**Background**

Packing plants that stack bags and cartons by hand want a four-axis column palletizing robot standing between a conveyor and its pallets. The buyer runs the machines and pays for their repairs.

**Goals**

- Handle 100 kg including the gripper, with the load's centre up to 250 mm below the tool mounting.
- Reach 2.1 m from the column's axis, swing 260° and turn the load 270°. Lift 1.7 m anywhere outside the machine's own foot.
- Make 7 full-load cycles a minute, gripping included, with a 100° swing and half-metre lifts.
- Place a carton within ±3 mm.
- The frame lasts 10 million picks.
- Allow repairs on site, with the lifted parts held mechanically.
- Include a 100 kg test load, as grippers arrive later.

**Constraints**

- 120 robots a year, at a middle price.
- Complete as installed: at most 4.2 m high, a foot within 1.8 m square, and 2,000 kg.
- Some sites need the robot's foot 300 mm above the floor, level with their conveyors; others fix it to the floor.
- For transport, no section exceeds 3.5 m and leads part without rewiring. The base is carried on forks 125 mm wide and 50 mm thick.
- Tool mounting: ISO 9409-1-125-6-M10.
- Supply: three-phase 380 V, 6 kW; air at 6 bar. The control cabinet stands apart and isn't part of this work.
- Indoors, 5 to 40 °C, in paper and cement dust.
- A power failure must not drop the load. Every travel ends at a mechanical stop good for full load and speed.
- The maker is a machinery builder with cutting, forming, welding, machining and painting shops. Suppliers offer castings, forgings, heat treatment, plastics and drive components.

**Design reasoning**

**Lift the whole arm, not the wrist**

Stroke and reach set the layout. A sliding quill at the wrist would lift less mass, but its 1.7 m guide and its motor would ride at the end of the arm. At 2.1 m, every 10 kg there adds 44 kg·m² to the turning inertia. I put the lift on the column: a carriage climbs its face with a rigid arm, and a forearm swings under the arm's tip. Column, elbow and wrist then turn about vertical axes, so their motors never hold the load's weight.

The links are 1,150 and 1,250 mm, together 2,400 mm. Nearly equal links fold well: at 140° of elbow the wrist comes within 830 mm of the column's axis. Links of 1,600 and 800 mm would stop at 1,110 mm.

**A chain with a counterweight inside the column**

Carriage, arm and forearm weigh an estimated 233 kg. With the load, the lift holds 333 kg, or 3,270 N. A 7.7 N·m motor on a 30:1 worm gearbox at 80 % efficiency gives 2,430 N at the chain wheel's 76 mm radius, which isn't enough. A larger drive would work, but it would spend that power on every lift. Steel plates of about 196 kg on the chain's rear run leave 137 kg, or 1,340 N. Accelerating all 529 kg at 3 m/s² brings this to 2,930 N, against a 6,000 N peak.

A ball screw would need over 2 m of protected length and a separate suspension for the counterweight. One duplex 12B chain does both jobs. At the drive's peak its front run carries about 7.9 kN and it breaks at 57.8 kN. The peak of 456 N·m puts 26 kN on the wheel's key. Its flank of 70 × 3 mm bears 124 MPa.

The return wheel moves down 40 mm to take up wear. The carriage runs on two size 35 rails with four long blocks, 295 mm apart in height. With the arm straight, each block carries about 6.7 kN against a rating of 60.2 kN. Pleated bellows cover the rails.

**The column as rail bed and counterweight shaft**

The column is 500 × 280 mm, bent from 8 mm S235 as two channels and welded into a box. The full load at full reach tilts it with about 4,500 N·m, only about 7 MPa in the wall beside its largest openings. Room and stiffness set its size. Inside go the 392 × 250 mm counterweight, its guides and the cable conduits. With the carriage at the top, the column's bending lowers the tool by some 0.7 mm.

Rail pads and foot are milled in one clamping after welding and stress relief, so the rails stand parallel to the turn axis.

**Turning without open teeth**

A slewing ring with a pinion is the cheaper choice, but 0.2 mm of play at a 300 mm radius becomes 1.6 mm at the tool, and its teeth stand in cement dust. I use a sealed hollow cycloidal gearbox, 200:1, with under 1 arcminute of play: 0.7 mm at full reach. Its bearings take 20,500 N·m of tilt.

A 6.4 N·m motor gives 1,020 N·m after losses, and 2,700 N·m at peak. The loaded inertia is about 1,000 kg·m², so 90°/s takes 0.6 s. At that speed the arm holds 1,240 J; the end buffer takes 2,100 J.

The gearbox sits on a 25 mm deck in a 720 mm drum. The drum's size follows from the end buffers inside and the forks outside, which pass it by 7.5 mm. Two windows behind one cover reach the motor and the stop.

**A closed arm, because the forearm twists it**

With the elbow at a right angle, load and forearm twist the arm with about 1,650 N·m. Roof and two webs without a floor would see about 250 MPa of shear at the tip. Closed into a box, the webs see under 5 MPa. The arm is 190 mm wide and tapers from 285 to 161 mm, with 6 mm webs and 8 mm roof and floor. The webs are rolled outward at the root, toward the guide blocks.

The forearm is a 150 × 100 × 5 mm tube. At the hub its static bending stress is about 15 MPa.

**Elbow and wrist**

The elbow reducer, 150:1, turns 4.8 N·m into 500 N·m, with 1,500 N·m at peak. Its bearings see 1,650 N·m of tilt at rest and 2,150 N·m with 3 m/s² of lift, against 2,450 N·m. The motor stands beside the bore, which leaves the middle free for leads.

The wrist reducer, 81:1, gives 77 N·m. If column and elbow both run at full speed, the load feels about 20 m/s² sideways. At 0.32 m below the bearing that is 630 N·m, against 882 N·m.

All four motors have brakes and multi-turn absolute encoders. Their ratings add up to 5.9 kW.

**Cut plate and bought drives at 120 a year**

Castings for arm and column would need patterns, and their seats would still need milling. Laser-cut, bent and sawn S235 needs no tooling. Column, arm and forearm are stress relieved before their seats are milled, so the seats stay true. Shafts and the tool flange are turned from C45. Gearboxes, motors, rails, chain, bearings and buffers are bought, so the owner can replace them from stock types. The bellows are bought to size.

**Leads through the turning joints**

One 32 mm loom rises through the turn axis and twists over 1.4 m, a little over 100° a metre against a rating of 180°. It plugs in at both ends, so the column comes off without rewiring. A cable chain serves the carriage. At the elbow the leads pass the reducer's bore with 1 m to twist in, 140° a metre. The air hose takes the same way.

**Assembly, and holding the arm for repairs**

The base gets its gearbox first, then the column is set on the turntable. A 25 mm bar goes through both column walls. The counterweight is lowered onto it, and the carriage rests on its front end while the chain is closed. The owner uses the same bar for repairs, and it is kept behind the column. Forearm, leads, bellows and covers follow. A service door and two covers at the back reach plug, loom clamp and chain anchor.

For sites with raised conveyors, a welded tube stand lifts the floor plate by 300 mm. The plate is bolted to it through all 16 holes, as four bolts at the corners would leave its sides free to lift and strain the drum's foot weld. One of these bolts stands in the turn motor's way and has to come out whenever that motor is changed. The test load is a steel box filled with shot through its lid.

**Check against the brief**

- **Payload:** met by calculation at 100 kg, 250 mm below the flange: 2,150 of 2,450 N·m at the elbow's bearings, 630 of 882 at the wrist's, and 2,930 of 6,000 N at the lift.
- **Travel:** met, with 2,400 mm of reach for 2,100, 290° of swing for 260°, 360° at the wrist for 270° and 1,900 mm of lift for 1,700. Over the floor plate the controller limits the lift.
- **Cycle:** to be tested. The moves take 7.0 s of the 8.6 s allowed, which leaves 1.6 s for gripping. The turn motor's mean load is estimated at 890 of 1,020 N·m.
- **±3 mm:** to be tested.
- **10 million picks:** to be tested on the floor, and missed on the stand. There, with bolts only at the floor plate's corners, the hardest cycle would give the drum's foot weld an estimated 4.6 million. The weld's stress has to be 23 % lower, as life goes with its cube. How far the 16 bolts lower it must be worked out; until that sum shows the 23 %, such duty belongs on the floor. The arm's upper corners at the elbow are also close: an estimated 80 MPa of 85, and only with ground weld toes. So are the forearm's lower corners at the hub, at an estimated 49 of 53. Estimates can't show margins under a tenth: strains measured in the hardest cycle must, or the plates there get thicker.
- **Size:** met, at 3,715 of 4,200 mm high and 1,620 × 1,380 mm at the foot, within 1,800 square, stand included.
- **Mass:** met, at an estimated 1,690 of 2,000 kg with stand and empty test load.
- **Raised or floor mounting:** met, with the 300 mm stand or without it.
- **Transport:** met. Column and head are 3,045 of 3,500 mm long, the loom unplugs, and the fork pockets are 130 × 60 mm inside for forks of 125 × 50.
- **Tool mounting, voltage, air and test load:** met, with six M10 on a 125 mm circle, 380 V motors, a 10 bar coupler, and a box of about 63 kg that takes 37 kg of shot.
- **6 kW supply:** to be tested. The motors' ratings alone add up to 5.9 kW, without losses. The hardest cycle's draw must be worked out first.
- **Dust and temperature:** to be tested.
- **Repairs with the arm held:** met at one height, where the bar fits (3,270 N at 50 mm bends it with 107 MPa, of 345), and missed at the others until the carriage has the catch named last. The catch leaves the counterweight free, so even then the chain may be opened only with the bar in. After a fault elsewhere, the carriage must first be brought there.
- **Power failure:** brakes on all axes; holding to be tested on each robot.
- **End stops:** not shown at the turn, missed at elbow and wrist. The turn's buffer takes the energy, but its jolt on the elbow and wrist reducers must be worked out. The elbow's takes 530 of 660 J, but stopping within 10° slows the load by 16 m/s² on average and at least twice that at the peak: about 1,000 N·m on the wrist's bearings, over their 882. Hydraulic buffers of steady force would halve this. At the wrist only the controller limits the travel: it needs a buffered stop that leaves 270°. The stop's push on the wrist reducer's bearings must be worked out, and so must what its weight adds at the elbow's bearings and welds. At the lift, the top is to be tested and the bottom missed: the buffers take the energy, but a full-speed stop within 37 mm at the bottom tilts the elbow's bearings with at least 2,600 N·m, over their 2,450. Softer, hydraulic buffers there, with 100 mm of stroke at a nearly steady force, would bring this to about 2,000 N·m; the stroke is taken from the 200 mm of spare lift. Their room above the return wheel, and their force while the drive still pushes, must be worked out.
- **Price:** not costed; quotes for 120 a year must settle it.

One weakness remains outside these targets. There is a single chain and no fall arrest, so nobody may stand under the arm unless the bar is in. The carriage needs a catch that grips the rails at any height, when the chain breaks or when set by hand; its grip and its jolt on the elbow's bearings have to be worked out. The model below still lacks the catch, the wrist stop and the softer buffers at lift and elbow; these and the open sums above hold up every robot's release, except that the sum for the drum's foot weld holds up only the stand's.

design.py (build123d, millimetres) builds the pieces and their assembly, and ends with product, the parts list, where each made piece names the folder of its shop programs. Its other words: bodies: what moves as one, the first standing still; joins: how the copies of a body hold; joints: a tree, each at 0 in the pose drawn; stops: copies that meet at the end of a range; couples: gears, screws, belts and cables; cables: drawn only; order: each copy with the way it comes from, and how far; show: about six seconds of the product at work; stands: false if it is held, hung or bolted down; mounted: what a wall, door or bench holds; slings: cloth or cord fast to two bodies; yearly: how many are made in a year; spec: the ratings, loads, sizes and flows of such a product; turn: leaves its place by turning; drives: what moves each axis; tools: tool points with their payload; unit: two parts of one bought reducer or screw. Part 1 of 5:

FILE: design.py
import math
from collections import namedtuple
from functools import cache

from build123d import *


# ---- Axes and pose
BASE_TURN = -35  # floor plate and stand against the column
ARM_LENGTH = 1150  # column axis to elbow
FOREARM_LENGTH = 1250  # elbow to wrist
ELBOW_BEND = 60
WRIST_TURN = 17
TURN_RANGE = 145
LIFT_DOWN, LIFT_UP = 815, 1085  # the controller also keeps the tool above the floor plate and its bolts where the folded arm reaches over them
ELBOW_RANGE = 140
WRIST_RANGE = 180
FIT = 0.04  # play of a pilot or a shaft in its bore
MILLED_FIT = 0.1  # play of a pilot that is milled, or that enters a milled seat
WELD_FIT = 0.4  # play of a disc that is welded into a shell
LEAD_IN = 0.8

# ---- Stand
STAND, STAND_TOP, STAND_DECK = 1380, 300, 10
STAND_TUBE, STAND_WALL, STAND_UPPER = 100, 4, 60
STAND_FOOT, FOOT_OUT, FOOT_LENGTH, FOOT_WIDTH = 10, 120, 220, 240
STAND_POST = STAND_TOP - STAND_DECK - STAND_UPPER - STAND_TUBE - STAND_FOOT
STAND_HOLE, STAND_HOLE_PITCH = 18, 290
STAND_BEAM_Y = 380  # two beams under the deck

# ---- Base
PLATE, PLATE_T = 1010, 20
PLATE_HOLE, PLATE_HOLE_PITCH = 22, 235
PLATE_OPENING = 680
POCKET_W, POCKET_H, POCKET_WALL, POCKET_LENGTH = 140, 70, 5, 150
POCKET_X, POCKET_Y = 360, 430  # a 125 mm fork passes the drum; the base is carried with its bolts out
DRUM_D, DRUM_WALL, DRUM_TOP = 720, 10, 640
DRUM_FOOT = STAND_TOP + PLATE_T
DRUM_RIM_T, DRUM_RIM_BORE = 6, 664
DRUM_HEIGHT = DRUM_TOP - DRUM_RIM_T - DRUM_FOOT
DECK_Z, DECK_T, DECK_SEAT = 480, 25, 2  # deck inside the drum
DECK_D = DRUM_D - 2 * DRUM_WALL - WELD_FIT
SOCKET_Z, SOCKET_W, SOCKET_H = 430, 38, 112  # 24B heavy-duty connector, lying behind the drum above the fork's way
SOCKET_PAD, SOCKET_OUT, SOCKET_WINDOW = (70, 170, 20), 365, 175
SOCKET_SCREWS, HOOD_H = (32, 130), 120  # 24B bulkhead housing's holes, and its plug's height
HATCH_W, HATCH_H, HATCH_T, HATCH_Z, HATCH_SCREWS = 300, 310, 3, 477, (270, 230)  # behind the drum
HATCH_OPENING, HATCH_WINDOWS = 240, [(403, 146), (566, 116)]  # middle and height: the turn motor comes out of one, the other leads to the stop
HATCH_CORNER = 40  # radius of the windows' corners, round which the drum's load goes
DECK_EARTH, FLANGE_EARTH = (-50, -260), (-130, 100)  # earth points

# ---- Loom: it stands on the turn axis, and twists between a clamp under the gearbox and one halfway up the column
LOOM_D, LOOM_BEND, LOOM_SWEEP = 32, 100, 500  # radii where it lies still, and where it twists
LOOM_CLAMP, LOOM_SCREWS, LOOM_LOW, LOOM_HIGH = (62, 30, 40), 48, 445, 1860
LOOM_BREAKOUT = 120  # from the axis; here its jacket ends, and its tails fan out to the base's connector
LOOM_ARM, LOOM_RISER, LOOM_BRACKET_T, LOOM_BRACKET_TURN = 35, (222, 265), 8, -112.5  # the bracket passes between two of the gearbox's screws
DUCT_W, DUCT_D, DUCT_T, DUCT_Z, DUCT_LENGTH, DUCT_PLAY = 270, 45, 3, 1010, 990, 5  # on the back wall, it keeps the loom off the counterweight

# ---- Turn axis: size 320C hollow cycloidal gearbox with a right-angle input
TURN_BOX_Z = DECK_Z + DECK_T - DECK_SEAT
TURN_BOX_D, TURN_BOX_FLANGE, TURN_BOX_PILOT, TURN_BOX_CIRCLE, TURN_BOX_BOLTS, TURN_BOX_THREAD = 440, 30, 380, 410, 16, 30
DECK_BORE = TURN_BOX_PILOT + 0.4  # the gearbox carries its own motor, so its pilot needs no close fit
TURN_BOX_SEAT, TURN_BOX_LOW, TURN_BOX_H, TURN_BOX_BORE = TURN_BOX_D + 4, -38, 145, 120
TURN_BOX_OUTPUT, TABLE_CIRCLE, TABLE_BOLTS, TABLE_THREAD = 300, 230, 12, 26
BEVEL_AT, BEVEL_D, BEVEL_FACE = (-70, 110, -106), 100, 80  # the input stage hangs beside the bore
TABLE_T, TABLE_RECESS, TABLE_BORE, TRIM_LIP = 25, 3, 140, 2
TABLE_PILOT, DOWEL_SLOT = 5, 16  # the column is centred by a pilot and clocked by one dowel in a slot
RIM_HOLE, RIM_HOLE_DEPTH, RIM_HOLE_Z, RIM_HOLE_TURN = 10, 8, 17, -47
TABLE_Z = TURN_BOX_Z + TURN_BOX_H - TABLE_RECESS
FLANGE_D, FLANGE_T, FLANGE_BORE, FLANGE_CIRCLE, FLANGE_SCREWS = 660, 20, 260, 615, 16
FLANGE_Z = TABLE_Z + TABLE_T
DOG, DOG_RADIUS, DOG_TURN = (100, 40, 135), 275, -2.5 * 360 / FLANGE_SCREWS  # under the turntable, between two screws
STOP_TURN = DOG_TURN + 180  # stop and hatch against the column
MOTOR_TURN = STOP_TURN - 16
Wedge = namedtuple("Wedge", "length height middle angle radius buffer_at")  # it carries a buffer on each flank
TURN_WEDGE = Wedge(110, 125, 56, 18, 278, 70)  # the dog touches at 147 degrees, and lies flat on the crushed buffer at 162
SENSOR_D, SENSOR_LENGTH, SENSOR_GAP = 12, 35, 2
SENSOR_LEAD, SENSOR_LEAD_ROUND = 3, 8  # a switch trips while the flat face is this far short of its axis: at a square edge, and at the forearm's round one
SWITCH_TRIP = 1  # degrees past the range of turn and elbow
PANEL_NUT = (17, 4)  # flats, height

# ---- Cellular polyurethane buffers: each takes its axis at full speed with the rated load, within three quarters of its height
Buffer = namedtuple("Buffer", "d h stud joules")
TURN_BUFFER = Buffer(125, 100, 12, 2100)  # 1,240 J at 90 degrees a second
ELBOW_BUFFER = Buffer(100, 50, 12, 660)  # 450 J at 120 degrees a second, and 80 J from the drive until the limit switch has cut it
LIFT_BUFFER = Buffer(50, 50, 8, 165)  # in pairs; 190 J at 650 mm/s
LANDING_BUFFER = Buffer(50, 25, 8, 80)
BUFFER_STUD, BUFFER_THREAD = 15, 17

# ---- Column
COLUMN_W, COLUMN_D, COLUMN_H, COLUMN_WALL, COLUMN_BEND = 500, 280, 2700, 8, 10
COLUMN_Z = FLANGE_Z + FLANGE_T
COLUMN_TOP = COLUMN_Z + COLUMN_H
COLUMN_SEAM = -40  # the two channels meet on the narrow sides
FACE_Y = -COLUMN_D / 2
LUG_Z, LUG_OUT, LUG_H, LUG_T, LUG_EYE, LUG_EYE_AT = 3264, 125, 86, 15, 48, 82
DOOR_W, DOOR_H, DOOR_T, DOOR_Z = 420, 400, 3, 930  # service door at the back
DOOR_OPENING = (300, 330)
DOOR_SCREWS = [(x, y) for x in (-180, 180) for y in (-170, 0, 170)]
CORNER_BLOCK, CORNER_Y = 40, 80  # tapped blocks under the top plate
CORNER_X = COLUMN_W / 2 - COLUMN_WALL - CORNER_BLOCK / 2
TOP_W, TOP_FRONT, TOP_BACK, TOP_T = 560, -262, 165, 20
TOP_Z = COLUMN_TOP + TOP_T
TOP_GLANDS, GLAND_D, GLAND_THREAD = [(222, 112), (186, 112)], 20, 10  # the lift motor's leads
CONDUIT, CONDUIT_WALL, CONDUIT_Z = (40, 60), 2, 1010  # in the back corners, they keep the leads off the counterweight
ARM_CONDUIT_Y, ARM_CONDUIT, HEAD_CONDUIT_Y, HEAD_CONDUIT = 65, 1320, 92, 2270
COLUMN_SOCKET_X, COLUMN_SOCKET_Z = -155, 850  # the loom is unplugged here, inside the service door
ANCHOR_COVER, ANCHOR_OPENING, ANCHOR_COVERS_Z = (320, 280), (240, 200), (2470, 1690)  # at the back, over the parked counterweight's anchor and under the loom's clamp
ANCHOR_COVER_SCREWS = (290, 250)
BUSH_WALL, BUSH_DEPTH, BUSH_LIP = 1, 10, 2

# ---- Guideways: size 35 profile rails with long flanged blocks
RAIL_X, RAIL_Z, RAIL_LENGTH, RAIL_PITCH, RAIL_HOLES = 200, 2092, 2420, 80, 30
RAIL_W, RAIL_H, RAIL_WAIST, RAIL_SINK = 34, 29, 25, 12
PAD_W, PAD_T, PAD_SHOULDER, PAD_SHOULDER_W = 45, 14, 6, 8
BLOCK_H, BLOCK_W, BLOCK_BODY, BLOCK_FLANGE, BLOCK_GAP = 48, 100, 68, 18, 7.5
BLOCK_LENGTH, BLOCK_STEEL, BLOCK_HOLES = 138, 106, (82, 62)
BLOCK_ROWS = (-150, 145)  # from the carriage's middle
STOP_BLOCK, STOP_EYE = (50, 50, 80), 26  # its buffer stands this far off the wall
STRIKER, STRIKER_LENGTH, STRIKER_X, STRIKER_Z = 50, 54, 82, 60  # on the carriage's back; the right one also passes the limit switches
LIFT_TRIP, LIFT_OVERRUN = 3, 12  # past each end of the range the limit switch trips, then the buffers touch, and give 37 mm more
TAPPED_LUG, TAPPED_LUG_T, LIMIT_LUG_X = 40, 12, 137
SWITCH_CONDUIT, SWITCH_CONDUIT_WALL, SWITCH_CONDUIT_AT, SWITCH_CONDUIT_LENGTH = 20, 1.5, (154, 1220), 1860  # behind the bellows
SWITCH_PORT, SMALL_PORT = (158, 860), 20

# ---- Carriage and bellows
CARRIAGE_Z, CARRIAGE_W, CARRIAGE_H, CARRIAGE_T = 1960, 504, 446, 30
BLOCK_SEAT, BLOCK_PLAY = 2, 1  # milled after welding; the left blocks lie against their shoulder, the right ones have play
CARRIAGE_BACK = FACE_Y - PAD_T - BLOCK_H + BLOCK_SEAT
CARRIAGE_FRONT = CARRIAGE_BACK - CARRIAGE_T
CORNER_PLATE = (176, 79, 2)
CHEEK_T, CHEEK_DEPTH, CHEEK_ROWS = 5, 85, (-150, 0, 150)  # screwed on once the seats are milled
SPARE_ROWS = (-31, 21)
STRIP_W, STRIP_LOW, STRIP_HIGH, STRIP_T = 40, -40, 140, 3
OILER, OILER_Y, OILER_Z, OILER_SCREWS = (22, 64, 18), -300, 1990, 52
OIL_OUTLETS, OIL_OUTLET_H, OIL_PORT, OIL_PORT_D = (15, 5, -5, -15), 8, (-130, 104), 18
BELLOWS_FRONT, BELLOWS_BACK, BELLOWS_FOOT = -230, -146, 807
PLEATS, FOLD_W, CLOTH = 31, 36, 1  # 2,232 mm of cloth for 2,065 mm on the crushed buffers
FRAME_T, SHELF_T, SHELF_NOTCH, SHELF_RELIEF = 3, 6, 28, 4
FRAME_W = CARRIAGE_W + 2 * CHEEK_T
FRAME_RIM = 32  # on the carriage, its legs pass the rail pads' raw sides
FRAME_SCREWS = [(x, CARRIAGE_BACK - CARRIAGE_T / 2) for x in (-180, -60, 60, 180)]
CARRIAGE_LOW, CARRIAGE_HIGH = CARRIAGE_Z - CARRIAGE_H / 2, CARRIAGE_Z + CARRIAGE_H / 2

# ---- Lift drive: duplex 12B chain on 25 teeth, UCP207 pillow blocks, size 90 worm gearbox
CHAIN_PITCH, CHAIN_LINKS, SPROCKET_TEETH = 19.05, 300, 25
CHAIN_ROLLER, CHAIN_PIN, CHAIN_PLATE, CHAIN_ROW, CHAIN_INNER, CHAIN_W = 12.07, 5.72, 16.1, 9.73, 11.68, 42.2
CHAIN_LINK_W, CHAIN_PLATE_T = 15.62, 1.8
CHAIN_RADIUS = CHAIN_PITCH / 2 / math.sin(math.pi / SPROCKET_TEETH)
CHAIN_RUN = (CHAIN_LINKS - SPROCKET_TEETH) / 2  # pitches between the shafts
CHAIN_PER_DEGREE = SPROCKET_TEETH * CHAIN_PITCH / 360
SPROCKET_D, SPROCKET_TOOTH, SPROCKET_HUB, SPROCKET_END, SPROCKET_SCREW_AT = 160.7, 11.1, 70, 40, 30
PILLOW_H, PILLOW_LENGTH, PILLOW_W, PILLOW_BOLTS, PILLOW_FOOT, PILLOW_X = 47.6, 167, 48, 127, 18, 74
PILLOW_TOP, PILLOW_BODY, PILLOW_SEAT, PILLOW_RIM = 93, 31, 72, 46
PILLOW_LONG, PILLOW_SHORT, PILLOW_GRUB = 25.4, 17.5, 20
SHAFT_D, SHAFT_FIT, SHAFT_KEY, SHAFT_KEY_H, SHAFT_KEY_SEAT = 35, 0.01, 10, 8, 5  # ground to h6; the keys are tight in shaft and hub
SPROCKET_KEY, WORM_KEY = 80, 125  # at the peak of 456 N m their flanks bear 124 MPa in steel and 75 in iron
SHAFT_Y = FACE_Y + COLUMN_WALL + PILLOW_H
SHAFT_END, SHAFT_RADIUS = 100, (SHAFT_D - SHAFT_FIT) / 2
WORM_X, WORM_W, WORM_FOOT, WORM_CENTRES, WORM_TOP, WORM_FACE = 172, 140, 103, 90, 155, 135
WORM_HOLES = (100, 140)
WORM_PAD_T, WORM_PAD = 25, (102, 276, -218, 48)
WORM_PAD_SCREWS = [(122, -202), (260, -202), (260, -84), (260, 32)]
HEAD_Z = TOP_Z + WORM_PAD_T + WORM_FOOT
IDLER_Z = HEAD_Z - CHAIN_RUN * CHAIN_PITCH  # return wheel at the column's foot
TAKE_UP, IDLER_WINDOW = 40, (76, 170)  # two swing bolts draw it down: 80 mm of chain, twice what a pair of links is long
SWING_EYE, SWING_EYE_W, SWING_LENGTH, TAKE_UP_LUG, TAKE_UP_Z = 28, 16, 105, (44, 48, 12), 778
SHIM_T = 1.5  # chosen to bring the pillow blocks in line with the gearbox
RISER = (50, 170, HEAD_Z - PILLOW_H - SHIM_T - TOP_Z)
CHAIN_WINDOW = (56, 32)
FRONT_RUN, REAR_RUN = SHAFT_Y - CHAIN_RADIUS, SHAFT_Y + CHAIN_RADIUS
ANCHOR, ANCHOR_RIBS, ANCHOR_SLOT, ANCHOR_SCREWS, ANCHOR_BOLTS = (104, 60, 30), (35, 35, 48), 5, (82, 38), (28, 13)
ANCHOR_PIN_AT, ANCHOR_PIN_HOLE = FRONT_RUN - CARRIAGE_BACK, 5.8  # for the pins of ISO 606 12B-2 connecting links
CARRIAGE_LINK, WEIGHT_LINK = 73, 231  # the inner links whose places the anchors take
ANCHOR_Z = HEAD_Z - (CARRIAGE_LINK + 0.5) * CHAIN_PITCH
GUARD_W, GUARD_T, GUARD_LOW, GUARD_TOP, GUARD_BACK, GUARD_SLOPE, GUARD_FOOT = 92, 2, 3385, 3657, 16, 60, 32
GUARD_SCREWS = [(x, GUARD_BACK + 18) for x in (-26, 26)]
BRUSH_LENGTH = GUARD_TOP - HEAD_Z - CHAIN_RADIUS - CHAIN_PLATE / 2 - 0.5  # a brush oiler on the guard wets the chain

# ---- Counterweight
WEIGHT_W, WEIGHT_D, WEIGHT_BACK, WEIGHT_T, WEIGHTS, WEIGHT_END = 392, 250, 7, 50, 5, 25
WEIGHT_TOP = HEAD_Z - (CHAIN_LINKS - SPROCKET_TEETH / 2 - WEIGHT_LINK - 0.5) * CHAIN_PITCH - ANCHOR[1] / 2
WEIGHT_FOOT = WEIGHT_TOP - WEIGHTS * WEIGHT_T - 2 * WEIGHT_END
TIE_X, TIE_Y, TIE_LENGTH = 122, 50, 346
WEIGHT_WINDOW = (64, 76, 20)  # for the return chain and the anchor's screws
GUIDE, GUIDE_Z, GUIDE_LENGTH = (35, 20), 970, 2400
SHOE, SHOE_X, SHOE_PLAY = (88, 80, 20), 184, 0.4
SHOE_SCREWS, SHOE_HOLE = [(-19, -24), (-19, 24)], 11  # wide holes: each shoe is set to its guide
LANDING_X, LANDING_Z = 175, 1002  # on a diagonal; the crushed buffers keep the weight off the return wheel
PARKING_D, PARKING_LENGTH, PARKING_HOLE, PARKING_SEAT = 25, 400, 26, 50  # the bar goes through both walls, and the right striker comes down on its end
PARKING_GAP = 50  # the counterweight then hangs this far over it, less the chain's wear (27 at 1 %), and is let down by its anchor's long screws
PARKING_Z = round((CARRIAGE_Z + STRIKER_Z - STRIKER / 2 + WEIGHT_FOOT - PARKING_GAP - PARKING_D) / 2)
FLAG_W, FLAG_T, KEEPER_AT = 40, 4, 32  # its flag lies on the back wall when it is home, and the keeper screw holds it there
FLAG_AT = COLUMN_D + PARKING_SEAT
HOLDER_D, HOLDER_WALL, HOLDER_H, HOLDER_AT = 30, 2, 150, (-230, 170)  # the bar is kept behind the column

# ---- Cable chain, tray and bracket
DRAG_X, DRAG_W, DRAG_H, DRAG_RADIUS, DRAG_LINKS, DRAG_END = -315, 96, 50, 175, 29, 52
DRAG_ROOM, DRAG_BAR, DRAG_PIVOT = (75, 35), 18, 20
DRAG_Y, DRAG_FIXED, DRAG_BEND, DRAG_MOVING = -123, 2345, 1365, 1855
DRAG_SCREWS = [(x, z) for x in (-42.5, 42.5) for z in (11, 38)]
LANES, LANE_GAP, HOSE_LANE = (7, 7, 8, 10, 7, 9, 4, 4), 2, 3  # the leads' diameters, side by side on the chain's middle line
GRIP, GRIP_Z, GRIP_SCREWS = (80, 12, 49), 2353, 50  # takes the leads' weight, under the cap
ARM_GRIP_X, ARM_GRIP_Z, WEB_WINDOW = -150, 1872, (26, 84)  # the leads are gripped again behind the bracket, and go into the arm
TRAY_T, TRAY_LOW, TRAY_HIGH, TRAY_OUT, TRAY_LIP, TRAY_FLANGE = 4, 870, 2428, -372, 24, 120
TRAY_Y = DRAG_Y + DRAG_RADIUS + DRAG_H / 2
TRAY_SCREWS = [(104, z) for z in range(930, 2400, 360)]
TRAY_WINDOW = (46, 2397, 54, 52)  # the leads leave the column under the cap
CAP_T, CAP_W, CAP_H, CAP_FRONT, CAP_LIP = 2, 114, 102, 20, 40
CAP_SCREWS = [(DRAG_X + x, TRAY_HIGH - 22) for x in (-30, 30)]
BRACKET_T, BRACKET_OUT, BRACKET_LOW, BRACKET_H, BRACKET_FOOT = 5, -390, 1800, 112, -395
BRACKET_Y = DRAG_Y - DRAG_RADIUS - DRAG_H / 2
BRACKET_SCREWS = [(-375, 1820), (-375, 1860)]

# ---- Arm and elbow
ARM_W, ARM_T, ARM_FLANGE_T = 190, 6, 8
FLARE_RADIUS, FLARE_ANGLE = 50, 60  # the webs are rolled outward at the root, toward the guide blocks; their edges leave a V for a full weld
FLARE_WIDE, FLARE_LENGTH = (FLARE_RADIUS + ARM_T) * (1 - math.cos(math.radians(FLARE_ANGLE))), (FLARE_RADIUS + ARM_T) * math.sin(math.radians(FLARE_ANGLE))
ARM_ROOT, ARM_TIP = (1755, 2040), (1781, 1942)
SADDLES_AT, SADDLE_Z = (-660, -810), 1925  # hold the air hose on the arm
SADDLE_W, SADDLE_H, SADDLE_T, SADDLE_LENGTH, SADDLE_SPAN = 20, 12, 1.5, 76, 40
HOUSING_D, HOUSING_WALL, HOUSING_Z, HOUSING_H = 290, 10, 1779, 174
HOUSING_PORTS, HOUSING_PORT_Z, PORT_D = (-34, 0, 34), 1905, 25  # cable ways
PORT_GRIP, PORT_SQUEEZE, PORT_HOLES = 18, 1, [(-4.5, 10), (5.5, 7)]  # a rubber grip in each: its length, its oversize, and the place and size of its holes
ARM_SPAN = ARM_LENGTH + CARRIAGE_FRONT
WEB_LENGTH = ARM_SPAN - math.sqrt((HOUSING_D / 2) ** 2 - (ARM_W / 2 - ARM_T) ** 2)
ARM_RISE, ARM_FALL = (math.atan((tip - root) / WEB_LENGTH) for root, tip in zip(ARM_ROOT, ARM_TIP))
SEAT_T, SEAT_RECESS, SEAT_PLAY = 20, 5, 2  # at elbow and wrist the reducer's flange lies in a recess that is milled after welding
REDUCER_D, REDUCER_PILOT, REDUCER_CIRCLE, REDUCER_BOLTS = 250, 215, 233, 16  # size 100C hollow cycloidal reducer
REDUCER_FLANGE, REDUCER_OUTPUT, OUTPUT_CIRCLE, OUTPUT_BOLTS = 20, 178, 142, 9
REDUCER_H, REDUCER_BORE, REDUCER_INPUT, REDUCER_PAD = 120, 48, 76, 25  # the motor stands beside the bore
MOTOR_SEAL_SEAT = (98.2, 2.5)  # squeezes the 95 x 2 O-ring by a fifth
ELBOW_WEDGE = Wedge(90, 115, 136, 28, 263, 65)  # under the arm, behind the hub; the forearm touches at 142 degrees, and lies flat on the crushed buffer at 152
ELBOW_SWITCH_AT, ELBOW_SWITCH_OUT = 172, 4.5  # two limit switches look down from the arm's floor at the forearm's top
MASTER_PIN, MASTER_PIN_CLEAR = 6, 9  # to master an axis, a pin is pushed from below through one link into the other
ELBOW_MASTER, WRIST_MASTER = (128, 14), (70, 60)  # radius and angle; the holes are in line at the axis's zero
Can = namedtuple("Can", "d wall h rim rim_t circle screws lid_t")
ELBOW_CAN = Can(305, 3, 168, 348, 5, 328, 6, 4)
WRIST_CAN = Can(178, 2, 69, 222, 5, 202, 4, 3)
LID_RING_BORE, LID_CIRCLE, LID_SCREWS = 250, 274, 4

# ---- Forearm and wrist
FOREARM_TOP, FOREARM_H, FOREARM_W, FOREARM_WALL = 1773, 150, 100, 5
HUB_D, HUB_H, HUB_PLATE_T, HUB_RECESS, HUB_BORE, HUB_COVER_T = 230, 128, 25, 3, 50, 3
HUB_WALL = 20  # keeps the hub's open end round where the tube's floor bears on it
HUB_Z = FOREARM_TOP - HUB_PLATE_T - HUB_H
REDUCER_Z = FOREARM_TOP - HUB_RECESS
WRIST_D, WRIST_WALL, WRIST_Z, WRIST_H = 176, 8, 1580, 210
PORT_Y, HUB_PORTS_Z, WRIST_PORT_Z = 16, (1700, 1665), 1725  # cable ways
RIB_T, RIB_WINDOW, RIBS_AT = 10, (44, 96), (232, 282)  # inside the tube, where it meets the buffers
TUBE_FROM = math.sqrt((HUB_D / 2) ** 2 - (FOREARM_W / 2 - FOREARM_WALL) ** 2)
TUBE_TO = FOREARM_LENGTH - math.sqrt((WRIST_D / 2) ** 2 - (FOREARM_W / 2 - FOREARM_WALL) ** 2)
FOREARM_PORT_AT, COUPLER_AT, POST_AT = 960, 1040, 1102
POST, POST_WALL, POST_H = 30, 2, 185
COUPLER_Z, COUPLER_H, COUPLER_PORT, COUPLER_FOOT, AIR_BORE = FOREARM_TOP + TAPPED_LUG_T, 76, 36, 11, 7
WRIST_BOX_PILOT, WRIST_BOX_D, WRIST_BOX_CIRCLE, WRIST_BOX_BOLTS = 123, 145, 135, 16  # size 20E cycloidal reducer
WRIST_BOX_SEAT, WRIST_BOX_FLANGE, WRIST_BOX_H = 29, 20, 135
WRIST_BOX_OUTPUT, WRIST_BOX_SPIGOT, WRIST_BOX_OUTPUT_CIRCLE, NECK_THREAD, NECK_DOWEL_D = 105, 40, 62, 20, 8
WRIST_BOX_Z = WRIST_Z + SEAT_T - WRIST_BOX_SEAT
TOOL_D, TOOL_CIRCLE, TOOL_BOLTS, TOOL_PILOT = 160, 125, 6, 80  # ISO 9409-1-125-6-M10
TOOL_T, TOOL_H, TOOL_NECK, TOOL_RECESS, TOOL_SPIGOT = 12, 33, 100, 15, 4
TOOL_Z = WRIST_BOX_Z - TOOL_H

# ---- Test weight
HANGER_W, HANGER_D, HANGER_T, HANGER_H, HANGER_LEG = 290, 300, 10, 100, 92
HANGER_SCREWS = [(side * x, y) for side in (-1, 1) for x in (68, 92, 116) for y in (-120, 120)]
LOAD_W, LOAD_WALL, LOAD_H, LOAD_LID_T, LOAD_FILLER = 312, 10, 289, 10, 60
LOAD_TOP = TOOL_Z - HANGER_T - HANGER_H

# ---- Servo motors, each with a 24 V brake and a 17-bit multi-turn absolute encoder
Servo = namedtuple("Servo", "frame length flange pilot circle screw shaft reach key plug")
TURN_SERVO = Servo(130, 250, 12, 110, 145, 8, 22, 55, 6, 23)
LIFT_SERVO = Servo(130, 270, 12, 110, 145, 8, 22, 55, 6, 23)
ELBOW_SERVO = Servo(100, 190, 10, 95, 115, 8, 19, 45, 6, 17)
WRIST_SERVO = Servo(60, 150, 8, 50, 70, 5, 14, 30, 5, 17)
STATOR_END, BRAKE_END, PILOT_DEPTH = 0.6, 0.82, 5
ENCODER_PLUG, PLUG_LENGTH, PLUG_THREAD = 12, 36, 10

# ---- Threads and standard parts
SMALL_THREAD, RISER_THREAD = 11, 30  # depths of blind threads
DOWEL_SEAT, DOWEL_DRILL = 13, 13.5  # depths of a blind dowel hole
PITCH = {4: 0.7, 5: 0.8, 6: 1, 8: 1.25, 10: 1.5, 12: 1.75, 14: 2, 16: 2, 20: 2.5}
CLEAR = {4: 4.5, 5: 5.5, 6: 6.6, 8: 9, 10: 11, 12: 13.5, 14: 15.5, 16: 17.5, 20: 22}
CAP_HEAD = {4: (7, 3), 5: (8.5, 4), 6: (10, 5), 8: (13, 6), 10: (16, 8), 12: (18, 10), 16: (24, 14)}  # head, key
BUTTON_HEAD = {4: (7.6, 2.2, 2.5), 5: (9.5, 2.75, 3), 6: (10.5, 3.3, 4), 10: (17.5, 5.5, 6)}  # head, height, key
HEXAGON = {8: (13, 5.3, 6.8), 10: (16, 6.4, 8.4), 12: (18, 7.5, 6), 14: (21, 8.8, 12.8), 16: (24, 10, 14.8), 20: (30, 12.5, 18)}  # flats, head, nut
WASHER = {8: (8.4, 16, 1.6), 14: (15, 28, 2.5), 16: (17, 30, 3), 20: (21, 37, 3)}
TERMINAL_D, TERMINAL_HOLE, TERMINAL_T, TERMINAL_TUBE, TERMINAL_CRIMP, TERMINAL_END = 10, 6.4, 1.7, 5.5, 8, 18
STANDARD = {  # screws in tapped holes are set with medium thread locker, but for the earth screws and those of covers
    "Base bolt": ("ISO4017", 20, 80), "Base washer": ("ISO7089", 20), "Base nut": ("ISO7040", 20),
    "Hatch screw": ("ISO7380", 6, 12), "Earth screw": ("ISO4762", 6, 10),
    "Connector screw": ("ISO4762", 4, 12), "Clamp screw": ("ISO4762", 6, 40), "Turn gearbox screw": ("ISO4762", 16, 50), "Turn motor screw": ("ISO4762", 8, 25),
    "Turntable screw": ("ISO4762", 16, 50), "Turntable dowel": ("ISO2338", 10, 24), "Flange screw": ("ISO4762", 16, 40),
    "Rail screw": ("ISO4762", 8, 30), "Door screw": ("ISO7380", 6, 10), "Keeper screw": ("ISO7380", 6, 12), "Top screw": ("ISO10642", 10, 45),
    "Idler bolt": ("ISO4017", 14, 70), "Idler washer": ("ISO7089", 14), "Idler nut": ("ISO7040", 14),
    "Pillow bolt": ("ISO4017", 14, 45), "Pillow washer": ("ISO7089", 14),
    "Collar screw": ("ISO4026", 8, 6), "Sprocket screw": ("ISO4026", 8, 16),
    "Worm foot screw": ("ISO10642", 12, 45), "Worm pad screw": ("ISO10642", 12, 40), "Lift motor screw": ("ISO4762", 8, 25),
    "Guard screw": ("ISO7380", 6, 10), "Tie rod": ("ROD", 16, TIE_LENGTH), "Tie nut": ("ISO7040", 16),
    "Shoe screw": ("ISO4762", 8, 35), "Shoe washer": ("ISO7089", 8), "Weight anchor screw": ("ISO4017", 10, 130),
    "Block screw": ("ISO4762", 10, 45), "Anchor screw": ("ISO4762", 10, 55), "Cheek screw": ("ISO10642", 6, 12), "Strip screw": ("ISO7380", 10, 16), "Oiler screw": ("ISO4762", 4, 25),
    "Frame screw": ("ISO10642", 4, 8), "Tray screw": ("ISO7380", 6, 10), "Cap screw": ("ISO7380", 4, 6),
    "Bracket screw": ("ISO7380", 6, 12), "Cable chain screw": ("ISO7380", 5, 12), "Grip screw": ("ISO7380", 5, 10),
    "Reducer screw": ("ISO4762", 10, 35), "Elbow motor screw": ("ISO4762", 8, 25), "Input gear screw": ("ISO4026", 6, 6),
    "Hub screw": ("ISO4762", 12, 40), "Hub dowel": ("ISO2338", 10, 24), "Hub cover screw": ("ISO10642", 4, 12),
    "Elbow can screw": ("ISO7380", 5, 10), "Lid screw": ("ISO4762", 8, 10), "Wrist can screw": ("ISO7380", 5, 10),
    "Wrist gearbox screw": ("ISO4762", 6, 35), "Wrist motor screw": ("ISO4762", 5, 16),
    "Neck screw": ("ISO4762", 10, 35), "Neck dowel": ("ISO2338", NECK_DOWEL_D, 20),
    "Tool screw": ("ISO10642", 10, 20), "Tool dowel": ("ISO2338", 10, 20),
    "Switch nut": ("ISO4035", 12), "Hanger screw": ("ISO4017", 8, 45), "Hanger nut": ("ISO7040", 8),
}

STANDING = (Align.CENTER, Align.CENTER, Align.MIN)
HANGING = (Align.CENTER, Align.CENTER, Align.MAX)
DOWN, FRONT, BACK, RIGHT, LEFT = Rot(180, 0, 0), Rot(90, 0, 0), Rot(-90, 0, 0), Rot(0, 90, 0), Rot(0, -90, 0)  # where a piece's z points
SIDES = (-1, 1)


# ==== Features that many pieces share

def polar(radius, angle):
    return radius * math.cos(math.radians(angle)), radius * math.sin(math.radians(angle))


def circle_of(d, count, start=0):
    return [polar(d / 2, start + 360 * k / count) for k in range(count)]


def corners_of(w, h):
    return [(x * w / 2, y * h / 2) for x in SIDES for y in SIDES]


def border_of(pitch):
    """Five holes along each side of a square."""
    return [(i * pitch, j * pitch) for i in range(-2, 3) for j in range(-2, 3) if 2 in (abs(i), abs(j))]


def on(points, z, way=Rot()):
    return [Pos(x, y, z) * way for x, y in points]


def within(frame, places):
    return [frame * place for place in places]


def holes(places, d, depth):
    with Locations(*places):
        Cylinder(d / 2, depth, align=HANGING, mode=Mode.SUBTRACT)


def tapped(places, d, depth):
    """Blind threads, drilled three pitches deeper."""
    holes(places, d, depth)
    holes(places, round(d - PITCH[d] + 0.01, 1), depth + 3 * PITCH[d])


def blind_holes(places, d, depth):
    """They end in the drill's point."""
    holes(places, d, depth)
    with Locations(*[place * Pos(0, 0, -depth) for place in places]):
        Cone(0, d / 2, 0.3 * d, align=HANGING, mode=Mode.SUBTRACT)


def dowel_seat(places, d):
    holes(places, d, DOWEL_SEAT)
    blind_holes(places, d - 0.2, DOWEL_DRILL)


def countersunk(places, d, depth):
    with Locations(*places):
        CounterSinkHole(CLEAR[d] / 2, 1.12 * d, depth, 90)


def rims(part, d):
    """The round edges of one diameter, lowest first."""
    return part.edges().filter_by(GeomType.CIRCLE).filter_by(lambda edge: abs(2 * edge.radius - d) < 0.01).sort_by(Axis.Z)


def steps(rows, grow=0.0, mode=Mode.ADD):
    """Cylinders along z: diameter, from, to."""
    for d, low, high in rows:
        with Locations((0, 0, (low + high) / 2)):
            Cylinder(d / 2 + grow, high - low + 2 * grow, mode=mode)


def chamfered(corners):
    """A half section's corners (radius, z); a third number is a chamfer."""
    points = []
    for k, (r, z, *cut) in enumerate(corners):
        here = Vector(r, z)
        ends = (corners[k - 1], corners[(k + 1) % len(corners)])
        points += [here + (Vector(*end[:2]) - here).normalized() * cut[0] for end in ends] if cut else [here]
    return [(p.X, p.Y) for p in points]


def half_section(corners):
    with BuildSketch(Plane.XZ) as section:
        Polygon(*chamfered(corners), align=None)
    return section.sketch


Fold = namedtuple("Fold", "path t radius plane")


def folded(path, t, radius, plane):
    """The section of a bent sheet whose middle follows the path."""
    path = [Vector(p) for p in path]
    ways = [(b - a).normalized() for a, b in zip(path, path[1:])]
    normals = [Vector(-w.Y, w.X) for w in ways]
    mitres = [normals[0], *((a + b) / (1 + a.dot(b)) for a, b in zip(normals, normals[1:])), normals[-1]]
    left, right = ([p + m * (side * t / 2) for p, m in zip(path, mitres)] for side in (1, -1))
    with BuildSketch(plane) as section:
        Polygon(*right, *left[::-1], align=None)
        for k in range(1, len(path) - 1):
            inner, outer = (left[k], right[k]) if ways[k - 1].cross(ways[k]).Z > 0 else (right[k], left[k])
            fillet(section.vertices().sort_by_distance(inner)[0], radius)
            fillet(section.vertices().sort_by_distance(outer)[0], radius + t)
    return section.sketch


def hollow_section(w, h, wall, plane):
    with BuildSketch(plane) as section:
        RectangleRounded(w, h, 2 * wall)
        RectangleRounded(w - 2 * wall, h - 2 * wall, wall, mode=Mode.SUBTRACT)
    return section.sketch


def annulus(d, bore):
    with BuildSketch() as section:
        Circle(d / 2)
        Circle(bore / 2, mode=Mode.SUBTRACT)
    return section.sketch


def hexagon(flats, z=0):
    with BuildSketch(Plane.XY.offset(z)) as section:
        RegularPolygon(flats / 2, 6, major_radius=False)
    return section.sketch


def wedge_flanks(wedge):
    """Where its two buffers stand; the wedge is thin toward -y, and is welded on at z = 0."""
    return [Pos(side * wedge.middle / 2, 0, wedge.buffer_at) * Rot(0, 0, -side * wedge.angle) * way for side, way in ((-1, LEFT), (1, RIGHT))]


def stop_wedge(wedge, flanks, buffer):
    slope = wedge.length * math.tan(math.radians(wedge.angle))
    with BuildPart() as block:
        with BuildSketch():
            Polygon(*[(x * (wedge.middle + y * slope) / 2, y * wedge.length / 2) for x, y in ((-1, -1), (1, -1), (1, 1), (-1, 1))], align=None)
        extrude(amount=wedge.height)
        tapped(flanks, buffer.stud, BUFFER_THREAD)
    return block.part


# ==== Stand: welded tube, black

def stand_rail(height):
    with BuildPart() as rail:
        extrude(hollow_section(STAND_TUBE, height, STAND_WALL, Plane.YZ), STAND / 2, both=True)
        for side in SIDES:
            split(bisect_by=Plane((side * (STAND - STAND_TUBE) / 2, 0, 0), z_dir=(-side, -1, 0)))
    return rail.part


def make_stand_sill():
    return stand_rail(STAND_TUBE)


def make_stand_rail():
    return stand_rail(STAND_UPPER)


def make_stand_beam():
    with BuildPart() as beam:
        extrude(hollow_section(STAND_TUBE, STAND_UPPER, STAND_WALL, Plane.YZ), STAND / 2 - STAND_TUBE, both=True)
    return beam.part


def make_stand_post():
    with BuildPart() as post:
        extrude(hollow_section(STAND_TUBE, STAND_TUBE, STAND_WALL, Plane.XY), STAND_POST)
    return post.part


def make_stand_foot():
    with BuildPart() as foot:
        Box(FOOT_LENGTH, FOOT_WIDTH, STAND_FOOT, align=STANDING)
        holes(on([(FOOT_LENGTH / 2 - 45, y * (FOOT_WIDTH / 2 - 45)) for y in SIDES], STAND_FOOT), STAND_HOLE, STAND_FOOT)  # floor anchors
    return foot.part


BASE_BOLTS = border_of(PLATE_HOLE_PITCH)  # one stands before the hatch, and comes out when the turn motor is changed


def make_stand_deck():
    with BuildPart() as deck:
        Box(STAND, STAND, STAND_DECK, align=STANDING)
        holes(on(border_of(STAND_HOLE_PITCH), STAND_DECK), STAND_HOLE, STAND_DECK)
        holes(on(BASE_BOLTS, STAND_DECK), PLATE_HOLE, STAND_DECK)
    return deck.part


# ==== Base

def make_floor_plate():
    with BuildPart() as plate:
        with BuildSketch():
            RectangleRounded(PLATE, PLATE, 10)
            Circle(PLATE_OPENING / 2, mode=Mode.SUBTRACT)
        extrude(amount=PLATE_T)
        holes(on(border_of(PLATE_HOLE_PITCH), PLATE_T), PLATE_HOLE, PLATE_T)
    return plate.part


def make_fork_pocket():
    with BuildPart() as pocket:
        extrude(hollow_section(POCKET_W, POCKET_H, POCKET_WALL, Plane.YZ), POCKET_LENGTH / 2, both=True)
    return pocket.part


HATCH_TURN = STOP_TURN - BASE_TURN
DRUM_WINDOWS = [(90, SOCKET_Z - DRUM_FOOT, SOCKET_WINDOW, SOCKET_PAD[0], 0)] + [(HATCH_TURN, z - DRUM_FOOT, HATCH_OPENING, h, HATCH_CORNER) for z, h in HATCH_WINDOWS]  # angle, height, size, corner radius
HATCH_DEGREES = math.degrees(2 / (DRUM_D + HATCH_T))  # to each mm of the cover's width


def hatch_screws(radius):
    return [Rot(0, 0, x * HATCH_DEGREES) * Pos(radius, 0, z) * RIGHT for x, z in corners_of(*HATCH_SCREWS)]


HATCH_HOLES = [Rot(0, 0, HATCH_TURN) * Pos(0, 0, HATCH_Z - DRUM_FOOT) * place for place in hatch_screws(DRUM_D / 2)]


def make_drum():
    with BuildPart() as drum:
        extrude(annulus(DRUM_D, DRUM_D - 2 * DRUM_WALL), DRUM_HEIGHT)
        for angle, z, w, h, corner in DRUM_WINDOWS:
            arc = math.degrees(2 * w / (DRUM_D - DRUM_WALL))
            with BuildSketch(Plane.XZ.rotated((0, 0, angle - arc / 2))):
                with Locations((DRUM_D / 2, z)):
                    Rectangle(4 * DRUM_WALL, h)
            revolve(axis=Axis.Z, revolution_arc=arc, mode=Mode.SUBTRACT)
            if corner:
                fillet(drum.edges(Select.LAST).filter_by(lambda edge: abs(edge.length - DRUM_WALL) < 0.01), corner)
        holes(HATCH_HOLES, 6, 2 * DRUM_WALL)
    return drum.part


def make_hatch_cover():
    with BuildPart() as cover:
        with BuildSketch(Plane.XZ.rotated((0, 0, -HATCH_W * HATCH_DEGREES / 2))):
            with Locations(((DRUM_D + HATCH_T) / 2, 0)):
                Rectangle(HATCH_T, HATCH_H)
        revolve(axis=Axis.Z, revolution_arc=HATCH_W * HATCH_DEGREES)
        holes(hatch_screws(DRUM_D / 2 + HATCH_T), CLEAR[6], 2 * HATCH_T)
    return cover.part


def make_drum_rim():
    with BuildPart() as rim:
        extrude(annulus(DRUM_D, DRUM_RIM_BORE), DRUM_RIM_T)
    return rim.part


def make_connector_pad():
    with BuildPart() as pad:
        Box(*SOCKET_PAD, align=STANDING)
        Box(SOCKET_W, SOCKET_H, SOCKET_PAD[2], align=STANDING, mode=Mode.SUBTRACT)
        tapped(on(corners_of(*SOCKET_SCREWS), SOCKET_PAD[2]), 4, SMALL_THREAD)
    return pad.part


TURN_BOX_SCREWS = circle_of(TURN_BOX_CIRCLE, TURN_BOX_BOLTS)
DECK_SCREWS = within(Rot(0, 0, MOTOR_TURN - STOP_TURN), on(TURN_BOX_SCREWS, 0, DOWN))
CLAMP_HOLES = corners_of(400, 400)  # hold deck and turntable on the mill
LIMIT_TURN = 180 - TURN_RANGE - SWITCH_TRIP - math.degrees(math.asin((DOG[1] / 2 + SENSOR_LEAD) / DOG_RADIUS))  # just ahead of the dog's leading face
TURN_SWITCHES = [polar(DOG_RADIUS, angle) for angle in (180, -LIMIT_TURN, LIMIT_TURN)]  # home and both limits
DECK_THREADS = on([DECK_EARTH], 0, DOWN)


def make_drum_deck():
    """The stop stands on +x."""
    with BuildPart() as deck:
        extrude(annulus(DECK_D, DECK_BORE), DECK_T)
        holes([Pos(0, 0, DECK_T)], TURN_BOX_SEAT, DECK_SEAT)
        chamfer(rims(deck, DECK_BORE)[-1], LEAD_IN)
        holes(on(CLAMP_HOLES, DECK_T), CLEAR[6], DECK_T)
        holes(DECK_SCREWS, CLEAR[16], DECK_T)
        tapped(DECK_THREADS, 6, SMALL_THREAD)
        holes(on(TURN_SWITCHES, DECK_T), SENSOR_D, DECK_T)
    return deck.part


LOOM_HOLES = [(side * LOOM_SCREWS / 2, 0) for side in SIDES]
LOOM_BRACKET_HOLES = on([(x, LOOM_LOW - DECK_Z) for x, _ in LOOM_HOLES], LOOM_BRACKET_T)


def make_loom_bracket():
    """Its edge on y = 0 is welded under the deck, and its arm reaches under the gearbox to the turn axis."""
    (inner, outer), tip, top = LOOM_RISER, -LOOM_CLAMP[0] / 2, LOOM_LOW + LOOM_CLAMP[1] / 2 - DECK_Z
    with BuildPart() as bracket:
        with BuildSketch() as outline:
            Polygon((tip, top - LOOM_ARM), (outer, top - LOOM_ARM), (outer, 0), (inner, 0), (inner, top), (tip, top), align=None)
            fillet(outline.vertices().filter_by(lambda v: v.Y < 0), 4)
        extrude(amount=LOOM_BRACKET_T)
        holes(LOOM_BRACKET_HOLES, CLEAR[6], LOOM_BRACKET_T)
    return bracket.part


TURN_FLANKS = wedge_flanks(TURN_WEDGE)


def make_turn_stop():
    return stop_wedge(TURN_WEDGE, TURN_FLANKS, TURN_BUFFER)


FLANGE_BOLTS = circle_of(FLANGE_CIRCLE, FLANGE_SCREWS)
FLANGE_DOWEL = Rot(0, 0, 180 / FLANGE_SCREWS) * Pos(FLANGE_CIRCLE / 2, 0)
TABLE_SCREWS = circle_of(TABLE_CIRCLE, TABLE_BOLTS)
TABLE_DOWEL = polar(TABLE_CIRCLE / 2, 180 / TABLE_BOLTS)
TABLE_DOWELS = [*on([TABLE_DOWEL], TABLE_RECESS, DOWN), FLANGE_DOWEL * Pos(0, 0, TABLE_T)]
TABLE_TOP, TABLE_PILOT_D = TABLE_T + TABLE_PILOT, FLANGE_BORE - MILLED_FIT
TABLE_SEAT, TRIM_SEAT = TURN_BOX_OUTPUT + MILLED_FIT, TABLE_BORE + 2 * TRIM_LIP
RIM_HOLE_PLACE = Rot(0, 0, RIM_HOLE_TURN) * Pos(FLANGE_D / 2, 0, RIM_HOLE_Z) * RIGHT


def make_turntable():
    with BuildPart() as table:
        extrude(annulus(FLANGE_D, TABLE_BORE), TABLE_T)
        extrude(annulus(TABLE_PILOT_D, TABLE_BORE), TABLE_TOP)
        chamfer(rims(table, TABLE_PILOT_D)[-1], LEAD_IN)
        holes([DOWN], TABLE_SEAT, TABLE_RECESS)  # sits over the gearbox's output
        chamfer(rims(table, TABLE_SEAT)[0], LEAD_IN)
        holes([DOWN], TRIM_SEAT, TABLE_RECESS + TRIM_LIP)
        holes(on(CLAMP_HOLES, TABLE_T), CLEAR[6], TABLE_T)
        holes(on(TABLE_SCREWS, TABLE_TOP), CLEAR[16], TABLE_TOP)
        holes(on(FLANGE_BOLTS, TABLE_T), 16, TABLE_T)
        blind_holes([RIM_HOLE_PLACE], RIM_HOLE, RIM_HOLE_DEPTH)
        dowel_seat(TABLE_DOWELS, 10)
    return table.part


def make_stop_dog():
    """It runs over the home and limit switches, and against the turn buffers."""
    with BuildPart() as dog:
        Box(*DOG, align=STANDING)
    return dog.part


# ==== Column

def make_foot_flange():
    with BuildPart() as flange:
        extrude(annulus(FLANGE_D, FLANGE_BORE), FLANGE_T)
        chamfer(rims(flange, FLANGE_BORE)[0], LEAD_IN)
        holes(on(FLANGE_BOLTS, FLANGE_T), CLEAR[16], FLANGE_T)
        with BuildSketch(FLANGE_DOWEL):
            SlotOverall(DOWEL_SLOT, 10 + FIT)
        extrude(amount=FLANGE_T, mode=Mode.SUBTRACT)
        tapped(on([FLANGE_EARTH], FLANGE_T), 6, SMALL_THREAD)
    return flange.part

def column_channel(side):
    x, y = (COLUMN_W - COLUMN_WALL) / 2, side * (COLUMN_D - COLUMN_WALL) / 2
    return Fold([(-x, COLUMN_SEAM), (-x, y), (x, y), (x, COLUMN_SEAM)], COLUMN_WALL, COLUMN_BEND, Plane.XY)


FRONT_FOLD, BACK_FOLD = column_channel(-1), column_channel(1)
IDLER_BOLTS = [(x, IDLER_Z + z) for x, z in corners_of(2 * PILLOW_X, PILLOW_BOLTS)]
BACK_SCREWS = [(x, DOOR_Z + z) for x, z in DOOR_SCREWS] + [(x, middle + z) for middle in ANCHOR_COVERS_Z for x, z in corners_of(*ANCHOR_COVER_SCREWS)]
KEEPER = (STRIKER_X + KEEPER_AT, PARKING_Z)
LOOM_WALL_HOLES = [Pos(LOOM_BEND + x, -FACE_Y, LOOM_HIGH - COLUMN_Z) * BACK for x, _ in LOOM_HOLES]
COVER_HOLES = [Pos(x, -FACE_Y, z - COLUMN_Z) * BACK for x, z in (*BACK_SCREWS, KEEPER)] + [Pos(-COLUMN_W / 2, y, z - COLUMN_Z) * LEFT for y, z in TRAY_SCREWS]


def make_column_front():
    with BuildPart() as channel:
        extrude(folded(*FRONT_FOLD), COLUMN_H, dir=(0, 0, 1))
        with BuildSketch(Plane.XZ.offset(-FACE_Y)):  # the return wheel reaches through the wall
            with Locations((8, IDLER_Z - TAKE_UP / 2 - COLUMN_Z)):
                RectangleRounded(IDLER_WINDOW[0], IDLER_WINDOW[1] + TAKE_UP, 10)
            with Locations(*[(x, z - TAKE_UP / 2 - COLUMN_Z) for x, z in IDLER_BOLTS]):
                SlotCenterToCenter(TAKE_UP, CLEAR[14], rotation=90)
            with Locations((STRIKER_X, PARKING_Z - COLUMN_Z)):
                Circle(PARKING_HOLE / 2)
            with Locations((SWITCH_PORT[0], SWITCH_PORT[1] - COLUMN_Z)):
                Circle(SMALL_PORT / 2)
        extrude(amount=-COLUMN_WALL, mode=Mode.SUBTRACT)
    return channel.part


def make_column_back():
    with BuildPart() as channel:
        extrude(folded(*BACK_FOLD), COLUMN_H, dir=(0, 0, 1))
        with BuildSketch(Plane.XZ.offset(FACE_Y)):
            with Locations((0, DOOR_Z - COLUMN_Z)):
                RectangleRounded(*DOOR_OPENING, 40)
            with Locations(*[(0, z - COLUMN_Z) for z in ANCHOR_COVERS_Z]):
                RectangleRounded(*ANCHOR_OPENING, 40)
            with Locations((STRIKER_X, PARKING_Z - COLUMN_Z)):
                Circle(PARKING_HOLE / 2)
        extrude(amount=COLUMN_WALL, mode=Mode.SUBTRACT)
        with BuildSketch(Plane.YZ.offset(-COLUMN_W / 2)):
            with Locations((TRAY_WINDOW[0], TRAY_WINDOW[1] - COLUMN_Z)):
                RectangleRounded(*TRAY_WINDOW[2:], 8)
        extrude(amount=COLUMN_WALL, mode=Mode.SUBTRACT)
        holes(COVER_HOLES, 6, COLUMN_WALL)
        holes(LOOM_WALL_HOLES, CLEAR[6], COLUMN_WALL)
    return channel.part


BACK_WALL = -FACE_Y - COLUMN_WALL


def duct_fold():
    x, y = (DUCT_W - DUCT_T) / 2, DUCT_T / 2 - DUCT_D
    return Fold([(-x, 0), (-x, y), (x, y), (x, 0)], DUCT_T, DUCT_T, Plane.XY)


def make_loom_duct():
    with BuildPart() as duct:
        extrude(folded(*duct_fold()), DUCT_LENGTH, dir=(0, 0, 1))
    return duct.part


def conduit(length, size=CONDUIT, wall=CONDUIT_WALL):
    with BuildPart() as tube:
        extrude(hollow_section(*size, wall, Plane.XY), length)
    return tube.part


def make_arm_conduit():
    return conduit(ARM_CONDUIT)


def make_head_conduit():
    return conduit(HEAD_CONDUIT)


def make_switch_conduit():
    return conduit(SWITCH_CONDUIT_LENGTH, (SWITCH_CONDUIT, SWITCH_CONDUIT), SWITCH_CONDUIT_WALL)


def make_tapped_lug():
    """M12 x 1, for a limit switch or the air coupler's foot."""
    with BuildPart() as lug:
        Box(TAPPED_LUG, TAPPED_LUG, TAPPED_LUG_T, align=STANDING)
        holes(on([(0, 0)], TAPPED_LUG_T), SENSOR_D, TAPPED_LUG_T)
    return lug.part


def make_lifting_lug():
    with BuildPart() as lug:
        with BuildSketch() as outline:
            Rectangle(LUG_OUT, LUG_H, align=(Align.MIN, Align.CENTER))
            chamfer(outline.vertices().group_by(Axis.X)[-1], 20)
            with Locations((LUG_EYE_AT, 0)):
                Circle(LUG_EYE / 2, mode=Mode.SUBTRACT)
        extrude(amount=LUG_T)
    return lug.part


def make_service_door():
    with BuildPart() as door:
        with BuildSketch():
            RectangleRounded(DOOR_W, DOOR_H, 10)
        extrude(amount=DOOR_T)
        holes(on(DOOR_SCREWS, DOOR_T), CLEAR[6], DOOR_T)
    return door.part


def make_anchor_cover():
    with BuildPart() as cover:
        with BuildSketch():
            RectangleRounded(*ANCHOR_COVER, 10)
        extrude(amount=DOOR_T)
        holes(on(corners_of(*ANCHOR_COVER_SCREWS), DOOR_T), CLEAR[6], DOOR_T)
    return cover.part


def make_corner_block():
    with BuildPart() as block:
        Box(CORNER_BLOCK, CORNER_BLOCK, CORNER_BLOCK, align=STANDING)
        holes(on([(0, 0)], CORNER_BLOCK), 10, CORNER_BLOCK)
    return block.part


STOP_HOLE = Pos(0, STOP_BLOCK[1] / 2 - STOP_EYE, STOP_BLOCK[2])


def make_stop_block():
    """Its +y face is welded to the wall."""
    with BuildPart() as block:
        Box(*STOP_BLOCK, align=STANDING)
        tapped([STOP_HOLE], LIFT_BUFFER.stud, BUFFER_THREAD)
    return block.part


SWING_AT = PILLOW_FOOT + SWING_EYE_W / 2  # off the wall


def make_take_up_lug():
    """A fork for the swing bolt; its edge on y = 0 is welded to the wall."""
    with BuildPart() as lug:
        with BuildSketch():
            Rectangle(*TAKE_UP_LUG[:2], align=(Align.CENTER, Align.MIN))
            with Locations((0, SWING_AT + TAKE_UP_LUG[1] / 2)):
                SlotCenterToCenter(TAKE_UP_LUG[1], CLEAR[14], rotation=90, mode=Mode.SUBTRACT)
        extrude(amount=TAKE_UP_LUG[2])
    return lug.part


def make_parking_bar():
    with BuildPart() as bar:
        Cylinder(PARKING_D / 2, PARKING_LENGTH, align=STANDING)
    return bar.part


def make_bar_flag():
    with BuildPart() as flag:
        with BuildSketch():
            with Locations((KEEPER_AT / 2 - FLAG_W / 8, 0)):
                RectangleRounded(KEEPER_AT + 3 * FLAG_W / 4, FLAG_W, FLAG_W / 4)
        extrude(amount=FLAG_T)
        holes([Pos(0, 0, FLAG_T)], PARKING_D + WELD_FIT, FLAG_T)
        holes([Pos(KEEPER_AT, 0, FLAG_T)], CLEAR[6], FLAG_T)
    return flag.part


def make_bar_holder():
    with BuildPart() as tube:
        extrude(annulus(HOLDER_D, HOLDER_D - 2 * HOLDER_WALL), HOLDER_H)
    return tube.part


RAIL_SCREWS = [((k - (RAIL_HOLES - 1) / 2) * RAIL_PITCH, 0) for k in range(RAIL_HOLES)]


PAD_SIDE = RAIL_W / 2 + PAD_SHOULDER_W  # from the rail's middle to the pad's inner side


def make_rail_pad():
    with BuildPart() as pad:
        with Locations((0, PAD_SIDE)):
            Box(RAIL_LENGTH, PAD_W, PAD_T, align=(Align.CENTER, Align.MAX, Align.MIN))
            Box(RAIL_LENGTH, PAD_SHOULDER_W, PAD_T + PAD_SHOULDER, align=(Align.CENTER, Align.MAX, Align.MIN))  # the rail lies against this shoulder
        holes(on(RAIL_SCREWS, PAD_T), 8, PAD_T)
    return pad.part


def rail_section(play):
    w, n, h = RAIL_W / 2 + play, RAIL_WAIST / 2 + play, RAIL_H
    half = [(w, 0), (w, 0.45 * h), (n, 0.58 * h), (n, 0.68 * h), (w, 0.8 * h), (w, 0.95 * h + play), (w - 0.05 * h, h + play)]
    with BuildSketch(Plane.YZ) as section:
        Polygon(*half, *[(-y, z) for y, z in half[::-1]], align=None)
    return section.sketch


def make_rail():
    with BuildPart() as rail:
        extrude(rail_section(0), RAIL_LENGTH / 2, both=True)
        holes(on(RAIL_SCREWS, RAIL_H), CLEAR[8], RAIL_H)
        holes(on(RAIL_SCREWS, RAIL_H), 14, RAIL_SINK)
    return rail.part


def make_guide_block():
    with BuildPart() as block:
        with Locations((0, 0, BLOCK_H)):
            Box(BLOCK_STEEL, BLOCK_BODY, BLOCK_H - BLOCK_GAP, align=HANGING)
            Box(BLOCK_STEEL, BLOCK_W, BLOCK_FLANGE, align=HANGING)
        with Locations((0, 0, BLOCK_GAP)):  # end caps with wipers
            Box(BLOCK_LENGTH, BLOCK_BODY - 2, BLOCK_H - BLOCK_GAP - 2, align=STANDING)
        extrude(rail_section(0.1), BLOCK_LENGTH, both=True, mode=Mode.SUBTRACT)
        holes(on(corners_of(*BLOCK_HOLES[::-1]), BLOCK_H), 10, BLOCK_FLANGE)
    return block.part


def make_bellows_shelf():
    with BuildPart() as shelf:
        with BuildSketch():
            with Locations((0, (BELLOWS_FRONT + FACE_Y) / 2)):
                Rectangle(FRAME_W, FACE_Y - BELLOWS_FRONT)
            with Locations(*[(x, y - SHELF_NOTCH / 2) for x, y in FLANGE_BOLTS if BELLOWS_FRONT < y < FACE_Y]):  # two flange screws go in through it
                SlotCenterToCenter(SHELF_NOTCH, SHELF_NOTCH, rotation=90, mode=Mode.SUBTRACT)
            with Locations(*[(side * PILLOW_X, FACE_Y) for side in SIDES]):  # the idler bolts' washers dip into it at the end of the take-up
                SlotOverall(SHELF_NOTCH, 2 * SHELF_RELIEF, mode=Mode.SUBTRACT)
        extrude(amount=SHELF_T)
        holes(on(FRAME_SCREWS, SHELF_T), 4, SHELF_T)
    return shelf.part


def bellows_outline(depth, wide):
    """A U round the rails, so deep behind the crests of the pleats."""
    x, y = FRAME_W / 2 - depth, BELLOWS_FRONT + depth
    return [(-x, BELLOWS_BACK), (-x, y), (x, y), (x, BELLOWS_BACK), (x - wide, BELLOWS_BACK), (x - wide, y + wide), (wide - x, y + wide), (wide - x, BELLOWS_BACK)]


def make_bellows_frame():
    with BuildPart() as frame:
        with BuildSketch():
            Polygon(*bellows_outline(0, FRAME_RIM), align=None)
        extrude(amount=FRAME_T, dir=(0, 0, 1))
        countersunk(on(FRAME_SCREWS, FRAME_T), 4, FRAME_T)
    return frame.part


def bellows(length):
    rise = (length - 2 * CLOTH) / (2 * PLEATS)
    with BuildPart() as cover:
        for k in range(2 * PLEATS + 1):
            with BuildSketch(Plane.XY.offset(CLOTH + rise * k)):
                Polygon(*bellows_outline(k % 2 * math.sqrt(FOLD_W ** 2 - rise ** 2), CLOTH), align=None)
        loft(ruled=True)
        for z in (0, length - CLOTH):  # cuffs
            with BuildSketch(Plane.XY.offset(z)):
                Polygon(*bellows_outline(0, FOLD_W), align=None)
            extrude(amount=CLOTH, dir=(0, 0, 1))
    return cover.part


def make_lower_bellows():
    return bellows(CARRIAGE_LOW - FRAME_T - BELLOWS_FOOT)


def make_upper_bellows():
    return bellows(COLUMN_TOP - CARRIAGE_HIGH - 2 * FRAME_T)


# ==== Head and chain

TOP_SCREWS = corners_of(2 * CORNER_X, 2 * CORNER_Y)
RISER_HOLES = [(0, side * PILLOW_BOLTS / 2) for side in SIDES]
